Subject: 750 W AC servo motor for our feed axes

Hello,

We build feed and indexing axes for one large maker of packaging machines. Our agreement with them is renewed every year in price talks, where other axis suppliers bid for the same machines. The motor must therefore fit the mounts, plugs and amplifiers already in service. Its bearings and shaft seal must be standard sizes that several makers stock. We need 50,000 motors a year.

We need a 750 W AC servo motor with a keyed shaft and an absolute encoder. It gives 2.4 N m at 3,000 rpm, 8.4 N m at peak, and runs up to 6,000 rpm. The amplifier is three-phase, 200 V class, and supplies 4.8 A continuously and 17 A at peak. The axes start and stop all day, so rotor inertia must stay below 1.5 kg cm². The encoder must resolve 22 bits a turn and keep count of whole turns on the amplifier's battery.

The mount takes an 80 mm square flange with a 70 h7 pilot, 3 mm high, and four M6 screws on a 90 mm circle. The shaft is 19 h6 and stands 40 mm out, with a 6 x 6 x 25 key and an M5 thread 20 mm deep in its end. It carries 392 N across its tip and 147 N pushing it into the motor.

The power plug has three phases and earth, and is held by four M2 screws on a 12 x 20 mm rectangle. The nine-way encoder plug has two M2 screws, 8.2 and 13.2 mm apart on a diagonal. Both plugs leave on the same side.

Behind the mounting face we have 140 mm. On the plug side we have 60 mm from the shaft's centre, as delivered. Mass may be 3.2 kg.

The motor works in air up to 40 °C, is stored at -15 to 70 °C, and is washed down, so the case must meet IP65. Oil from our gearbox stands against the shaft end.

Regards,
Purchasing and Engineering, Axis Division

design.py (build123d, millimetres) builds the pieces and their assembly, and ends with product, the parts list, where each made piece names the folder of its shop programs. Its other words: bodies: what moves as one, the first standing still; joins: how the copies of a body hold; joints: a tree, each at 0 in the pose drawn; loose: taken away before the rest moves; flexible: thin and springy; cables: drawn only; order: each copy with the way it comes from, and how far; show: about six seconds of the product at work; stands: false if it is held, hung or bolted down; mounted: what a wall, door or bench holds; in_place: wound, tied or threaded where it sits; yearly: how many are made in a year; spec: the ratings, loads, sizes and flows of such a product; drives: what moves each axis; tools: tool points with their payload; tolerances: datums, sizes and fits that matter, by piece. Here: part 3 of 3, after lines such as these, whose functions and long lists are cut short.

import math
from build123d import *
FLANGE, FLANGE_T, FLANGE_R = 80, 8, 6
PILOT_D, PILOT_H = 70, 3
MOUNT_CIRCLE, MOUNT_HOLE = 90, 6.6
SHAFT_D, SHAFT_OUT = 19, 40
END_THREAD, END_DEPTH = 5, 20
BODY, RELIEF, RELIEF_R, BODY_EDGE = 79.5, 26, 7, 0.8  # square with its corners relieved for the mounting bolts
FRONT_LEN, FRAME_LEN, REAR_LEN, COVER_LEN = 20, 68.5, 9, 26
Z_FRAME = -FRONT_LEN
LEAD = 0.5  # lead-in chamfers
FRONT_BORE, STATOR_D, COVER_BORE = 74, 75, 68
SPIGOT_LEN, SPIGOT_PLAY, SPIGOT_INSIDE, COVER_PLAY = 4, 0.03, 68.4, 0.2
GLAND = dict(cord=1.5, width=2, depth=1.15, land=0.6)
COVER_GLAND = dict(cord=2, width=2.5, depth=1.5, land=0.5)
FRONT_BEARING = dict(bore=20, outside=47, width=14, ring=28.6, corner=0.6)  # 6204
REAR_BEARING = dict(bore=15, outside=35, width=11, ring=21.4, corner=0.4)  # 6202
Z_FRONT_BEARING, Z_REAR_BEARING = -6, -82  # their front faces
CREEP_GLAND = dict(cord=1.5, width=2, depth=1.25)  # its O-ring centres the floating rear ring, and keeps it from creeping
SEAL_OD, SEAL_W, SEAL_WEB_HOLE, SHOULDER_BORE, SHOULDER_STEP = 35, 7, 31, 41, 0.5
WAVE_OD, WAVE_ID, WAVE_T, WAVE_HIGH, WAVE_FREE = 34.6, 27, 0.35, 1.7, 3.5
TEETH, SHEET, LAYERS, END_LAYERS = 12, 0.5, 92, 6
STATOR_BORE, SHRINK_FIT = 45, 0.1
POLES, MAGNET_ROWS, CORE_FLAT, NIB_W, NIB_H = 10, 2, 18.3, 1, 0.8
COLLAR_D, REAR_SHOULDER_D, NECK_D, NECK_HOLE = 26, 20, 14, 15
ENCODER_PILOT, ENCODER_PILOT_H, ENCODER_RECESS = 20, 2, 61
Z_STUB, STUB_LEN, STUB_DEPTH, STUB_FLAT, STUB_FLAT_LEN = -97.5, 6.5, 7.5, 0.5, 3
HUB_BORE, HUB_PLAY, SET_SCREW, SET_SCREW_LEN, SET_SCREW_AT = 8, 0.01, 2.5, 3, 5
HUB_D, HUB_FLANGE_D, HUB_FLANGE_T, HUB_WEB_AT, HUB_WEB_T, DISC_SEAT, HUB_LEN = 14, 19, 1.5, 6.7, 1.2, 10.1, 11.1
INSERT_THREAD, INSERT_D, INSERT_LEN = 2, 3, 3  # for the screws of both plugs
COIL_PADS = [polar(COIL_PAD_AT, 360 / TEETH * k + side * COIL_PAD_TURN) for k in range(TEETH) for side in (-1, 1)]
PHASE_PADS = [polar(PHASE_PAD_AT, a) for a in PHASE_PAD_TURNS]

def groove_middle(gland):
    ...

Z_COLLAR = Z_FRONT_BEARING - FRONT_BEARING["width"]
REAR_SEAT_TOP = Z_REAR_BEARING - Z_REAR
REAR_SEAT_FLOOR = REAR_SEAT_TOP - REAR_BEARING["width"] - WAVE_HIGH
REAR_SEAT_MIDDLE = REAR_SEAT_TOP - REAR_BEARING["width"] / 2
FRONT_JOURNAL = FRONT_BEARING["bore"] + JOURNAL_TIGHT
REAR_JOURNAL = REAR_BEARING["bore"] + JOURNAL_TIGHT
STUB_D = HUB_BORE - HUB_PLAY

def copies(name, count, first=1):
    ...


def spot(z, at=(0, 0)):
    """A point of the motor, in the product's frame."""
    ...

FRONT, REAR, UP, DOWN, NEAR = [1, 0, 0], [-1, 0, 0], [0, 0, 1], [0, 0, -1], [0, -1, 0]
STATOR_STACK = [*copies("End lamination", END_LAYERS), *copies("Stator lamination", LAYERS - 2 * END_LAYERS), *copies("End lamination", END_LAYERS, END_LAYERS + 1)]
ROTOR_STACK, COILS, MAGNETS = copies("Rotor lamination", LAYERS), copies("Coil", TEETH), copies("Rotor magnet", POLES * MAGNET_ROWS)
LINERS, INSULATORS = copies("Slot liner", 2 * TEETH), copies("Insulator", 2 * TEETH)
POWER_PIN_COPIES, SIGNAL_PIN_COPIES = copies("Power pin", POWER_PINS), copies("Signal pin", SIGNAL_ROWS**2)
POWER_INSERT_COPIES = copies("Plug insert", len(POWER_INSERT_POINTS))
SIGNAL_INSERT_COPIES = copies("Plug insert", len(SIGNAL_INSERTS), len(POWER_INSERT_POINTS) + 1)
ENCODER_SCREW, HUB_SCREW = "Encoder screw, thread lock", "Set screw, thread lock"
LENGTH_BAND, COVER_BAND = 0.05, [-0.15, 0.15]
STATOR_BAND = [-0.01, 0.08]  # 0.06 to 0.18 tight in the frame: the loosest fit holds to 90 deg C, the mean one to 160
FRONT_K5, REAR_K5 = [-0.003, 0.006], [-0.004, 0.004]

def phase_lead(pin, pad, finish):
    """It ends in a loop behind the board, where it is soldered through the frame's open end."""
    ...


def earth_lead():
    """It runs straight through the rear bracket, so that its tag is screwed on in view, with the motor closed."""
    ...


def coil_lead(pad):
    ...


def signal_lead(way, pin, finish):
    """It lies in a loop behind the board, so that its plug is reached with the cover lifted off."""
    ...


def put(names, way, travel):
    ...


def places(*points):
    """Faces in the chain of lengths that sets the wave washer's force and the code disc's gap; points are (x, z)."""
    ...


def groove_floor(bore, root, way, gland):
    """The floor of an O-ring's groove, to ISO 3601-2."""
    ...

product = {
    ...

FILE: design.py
    # Power: three phases from the amplifier, 200 V class, 4.8 A rated and 17 A peak. Power pins 1 to 3 (W, V, U) reach the
    #   connection board by the phase leads; its tracks join the 24 coil leads in star. Pin 4 is earth, to the tag on the rear bracket's bare encoder seat.
    # Encoder: 5 V, 0.1 A from the amplifier, and 3.6 V, 0.05 mA from its battery. Six signal pins (5 V, ground, data +, data -,
    #   battery, shield) reach the board's header by the harness. The board's opto-ASIC runs on the 5 V, and feeds and regulates the LED through its legs.
    # There is no brake, fan, fuse or thermistor; overcurrent and overload protection, the stop circuit and safe torque off are the amplifier's.
    "cables": [
        *[phase_lead(pin, pad, finish) for pin, (pad, finish) in enumerate(zip(PHASE_PADS[::-1], ("black plastic", "white plastic", "red plastic")))],
        earth_lead(),
        *[coil_lead(pad) for pad in COIL_PADS],
        *[signal_lead(way, pin, f"{colour} plastic") for way, (pin, colour) in enumerate(zip((0, 3, 1, 4, 2, 5), ("red", "black", "blue", "white", "yellow", "green")))],
    ],
    "order": [
        {"group": "wound stator", "steps": [
            {"put": STATOR_STACK[:1]},
            *[put(sheet, REAR, 5) for sheet in STATOR_STACK[1:]],  # stacked on a mandrel, and baked until the varnish bonds
            # the chain of teeth is opened out to be insulated and wound, and is then closed; it is drawn closed throughout
            *[put(side, REAR, 50) for side in (LINERS[:TEETH], LINERS[TEETH:])],
            *[put(end[first::2], way, 10) for end, way in ((INSULATORS[:TEETH], FRONT), (INSULATORS[TEETH:], REAR)) for first in (0, 1)],
            {"put": COILS, "in_place": "wound"},
            put("Connection board-1", REAR, 10)]},
        {"group": "power socket", "steps": [
            {"put": ["Power socket-1"]},
            put(POWER_INSERT_COPIES, UP, 10),
            put(POWER_PIN_COPIES, DOWN, 20),  # each is crimped to its lead on the bench first
            put("Socket O-ring-1", DOWN, 10)]},
        {"group": "frame", "steps": [
            {"put": ["Frame-1"]},
            put("@wound stator", REAR, 75),  # into the frame at 180 deg C, with its notch under the dowel's hole
            put("Stator dowel-1", NEAR, 10),
            put("@power socket", UP, 15),  # its leads go through the window first; the three phases are then soldered to the board
            {"put": ["Potting-1"], "in_place": "poured"}]},  # under vacuum, with the socket clamped down on its O-ring
        {"group": "rotor", "steps": [
            {"put": ["Shaft-1"]},
            *[put(sheet, REAR, 80) for sheet in ["Balance plate-1", *ROTOR_STACK]],  # the laminations are aligned in a nest and pressed on as one stack
            put(MAGNETS[:POLES], REAR, 80),
            put(MAGNETS[POLES:], REAR, 60),
            put("Balance plate-2", REAR, 40),
            {"put": ["Rotor band-1"], "in_place": "wound"},
            put(["Rear bearing inner ring-1", "Rear bearing outer ring-1"], REAR, 30)]},
        {"group": "rear bracket", "steps": [
            {"put": ["Rear bracket-1"]},
            put("Wave washer-1", FRONT, 20),
            put("Bearing O-ring-1", FRONT, 15),
            put("Rear O-ring-1", FRONT, 10),
            put("Cover O-ring-1", REAR, 10)]},
        {"group": "encoder base", "steps": [{"put": ["Encoder base-1"]}, put("Encoder LED-1", FRONT, 20)]},
        {"group": "encoder hub", "steps": [{"put": ["Encoder hub-1"]}, put("Turn-count magnet-1", REAR, 10)]},
        {"group": "encoder board", "steps": [{"put": ["Encoder board-1"]}, put("Board header-1", REAR, 10)]},
        # the encoder socket is moulded round its pins, not pushed over them
        {"group": "encoder socket", "steps": [{"put": SIGNAL_PIN_COPIES}, put("Encoder socket-1", UP, 15), put(SIGNAL_INSERT_COPIES, UP, 10)]},
        {"group": "cover", "steps": [{"put": ["Encoder cover-1"]}, put("@encoder socket", UP, 10)]},
        {"put": ["Front bracket-1"]},
        put(["Front bearing inner ring-1", "Front bearing outer ring-1"], REAR, 25),
        put("Shim ring-1", REAR, 10),
        put("Bore circlip-1", REAR, 10),
        put("@rotor", REAR, 70),
        put("Shaft circlip-1", FRONT, 50),  # over a sleeve that covers the seal's track
        put("Front O-ring-1", REAR, 90),
        put("@frame", REAR, 90),
        put("@rear bracket", REAR, 30),  # the earth lead's tag is passed through its hole on the way
        put(copies("Tie washer", 4), REAR, 10),
        put(copies("Tie screw", 4), REAR, 95),
        put("Oil seal-1", FRONT, 50),
        put("Key-1", DOWN, 10),
        put("Lead grommet-1", REAR, 10),
        put("Toothed washer-1", REAR, 10),
        put("Earth tag-1", REAR, 10),
        put("Spring washer-5", REAR, 10),
        put("Earth screw-1", REAR, 20),
        put("Gap shim-1", REAR, 10),  # picked by the measured height of the shaft's shoulder, hub, disc, base and sensor
        put("@encoder hub", REAR, 20),
        put(f"{ENCODER_SCREW}-3", REAR, 20),
        put(f"{HUB_SCREW}-1", DOWN, 10),
        put("@encoder base", REAR, 15),
        put(copies(ENCODER_SCREW, 2), REAR, 25),
        # The rotor turns in its own bearings under a camera; the disc is nudged until its tracks run within 0.003, and its glue is cured by UV.
        put("Code disc-1", REAR, 10),
        put("@encoder board", REAR, 10),
        put(copies("Board screw", 3), REAR, 15),
        # The base is eased, set true on the live signals and tightened. The motor is then driven against a master encoder,
        # and the angle of its back EMF (the commutation offset) and a table of the remaining error are stored in the processor.
        put("Harness plug-1", UP, 10),
        put("@cover", REAR, 30),
        put(copies("Spring washer", 4), REAR, 30),
        put(copies("Cover screw", 4), REAR, 40),
        put("Rating label-1", NEAR, 10),
        put(["Power cap-1", "Encoder cap-1"], UP, 15),
        put("Shaft bag-1", FRONT, 45),
        put("Rubber band-1", FRONT, 40),
    ],
    "show": [
        {"move": {"bag": 45, "power cap": 20, "encoder cap": 20}, "seconds": 1},
        {"move": {"shaft": 90}, "seconds": 0.6},
        {"move": {"shaft": 180}, "seconds": 0.6},
        {"move": {"shaft": 1260}, "seconds": 2.3, "steady": True},
        {"move": {"shaft": 720}, "seconds": 1.5},
    ],

    "tolerances": {
        "Front bracket": {"general": "ISO 2768-mK", "datums": [[0, (PILOT_D + FLANGE) / 4, 0], [PILOT_D / 2, 0, PILOT_H / 2]], "features": [
            {"at": [PILOT_D / 2, 0, PILOT_H / 2], "size": "h7", "ra": 1.6},
            {"at": [FRONT_BEARING["outside"] / 2, 0, (Z_FRONT_BEARING + Z_COLLAR) / 2], "size": "H7", "position": 0.03, "ra": 0.8},
            {"at": [(FRONT_BORE - SPIGOT_PLAY) / 2, 0, Z_FRAME - SPIGOT_LEN + 2 * LEAD], "size": "h7", "ra": 1.6},
            {"at": [SEAL_OD / 2, 0, PILOT_H - SEAL_W / 2], "size": "H8", "ra": 1.6},
            groove_floor(FRONT_BORE, Z_FRAME, -1, GLAND),
            *places(((SHOULDER_BORE + FRONT_BEARING["outside"]) / 4, Z_FRONT_BEARING), (BODY / 2 - 1, Z_FRAME))]},
        "Frame": {"general": "ISO 2768-mK", "features": [
            {"at": [STATOR_D / 2, 0, -FRAME_LEN / 2], "size": "H7", "ra": 1.6},
            {"at": [FRONT_BORE / 2, 0, -SPIGOT_LEN], "size": "H7", "ra": 1.6},
            *places((BODY / 2 - 1, -FRAME_LEN))]},
        **{sheet: {"features": [{"at": [(STATOR_D + SHRINK_FIT) / 2, 0, SHEET / 2], "size": STATOR_BAND}]} for sheet in ("Stator lamination", "End lamination")},
        "Encoder hub": {"general": "ISO 2768-fH", "features": [{"at": [HUB_BORE / 2, 0, -HUB_WEB_AT / 2], "size": "H7", "ra": 0.8}, *places((HUB_FLANGE_D / 2 - LEAD, -DISC_SEAT))]},
        "Encoder cover": {"features": [{"at": [COVER_BORE / 2, 0, -groove_middle(COVER_GLAND)], "size": COVER_BAND}]},
        "Rear bracket": {"general": "ISO 2768-mK", "features": [
            {"at": [(STATOR_D - SPIGOT_PLAY) / 2, 0, SPIGOT_LEN - 2 * LEAD], "size": "h7", "ra": 1.6},
            {"at": [REAR_BEARING["outside"] / 2, 0, REAR_SEAT_TOP / 2], "size": "H6", "position": 0.03, "ra": 0.8},
            {"at": [REAR_BEARING["outside"] / 2 + CREEP_GLAND["depth"], 0, REAR_SEAT_MIDDLE], "size": "H9"},
            {"at": [(COVER_BORE - COVER_PLAY) / 2, 0, -REAR_LEN - COVER_GLAND["land"] / 2], "size": "h8"},
            {"at": [ENCODER_PILOT / 2, 0, -REAR_LEN - ENCODER_PILOT_H / 2], "size": "h8", "position": 0.05},
            groove_floor(STATOR_D, 0, 1, GLAND),
            groove_floor(COVER_BORE, -REAR_LEN, -1, COVER_GLAND),
            *places((BODY / 2 - 1, 0), (WAVE_ID / 2, REAR_SEAT_FLOOR), (ENCODER_PILOT, -REAR_LEN))]},
        "Shaft": {"general": "ISO 2768-fH", "features": [
            {"at": [SHAFT_D / 2, 0, SHAFT_OUT / 2], "size": "h6", "position": 0.02, "ra": 0.4},
            {"at": [STUB_D / 2, 0, Z_STUB - STUB_LEN / 2], "size": "h6", "position": 0.01, "ra": 0.8},
            {"at": [FRONT_JOURNAL / 2, 0, (Z_FRONT_BEARING + Z_COLLAR) / 2], "size": FRONT_K5, "ra": 0.4},
            {"at": [REAR_JOURNAL / 2, 0, Z_REAR_BEARING - REAR_BEARING["width"] / 2], "size": REAR_K5, "ra": 0.4},
            *places((COLLAR_D / 2 - 1, Z_COLLAR), (REAR_SHOULDER_D / 2 - 1, Z_REAR_BEARING), (NECK_D / 2 - 1, Z_STUB))]},
    },
    "stands": False,
    "mounted": ["Front bracket-1"],
    "spec": {
        "grams": 2800,
        "size": [None, FLANGE, None],
        "volts": 200,
        "watts": 750,
        "ip": 65,
        "rpm": 6000,
        "celsius": [-15, 70],  # storage
        "mates": [["Front bracket-1", f"PCD {MOUNT_CIRCLE}"], ["Shaft-1", f"M{END_THREAD}"], *[[inserts[0], f"M{INSERT_THREAD}"] for inserts in (POWER_INSERT_COPIES, SIGNAL_INSERT_COPIES)]],
        "loads": [{"on": "Shaft-1", "newtons": 392, "way": DOWN, "at": spot(SHAFT_OUT)}, {"on": "Shaft-1", "newtons": 147, "way": REAR, "at": spot(SHAFT_OUT)},
                  {"joint": "shaft", "newton_metres": 8.4}],
    },
}
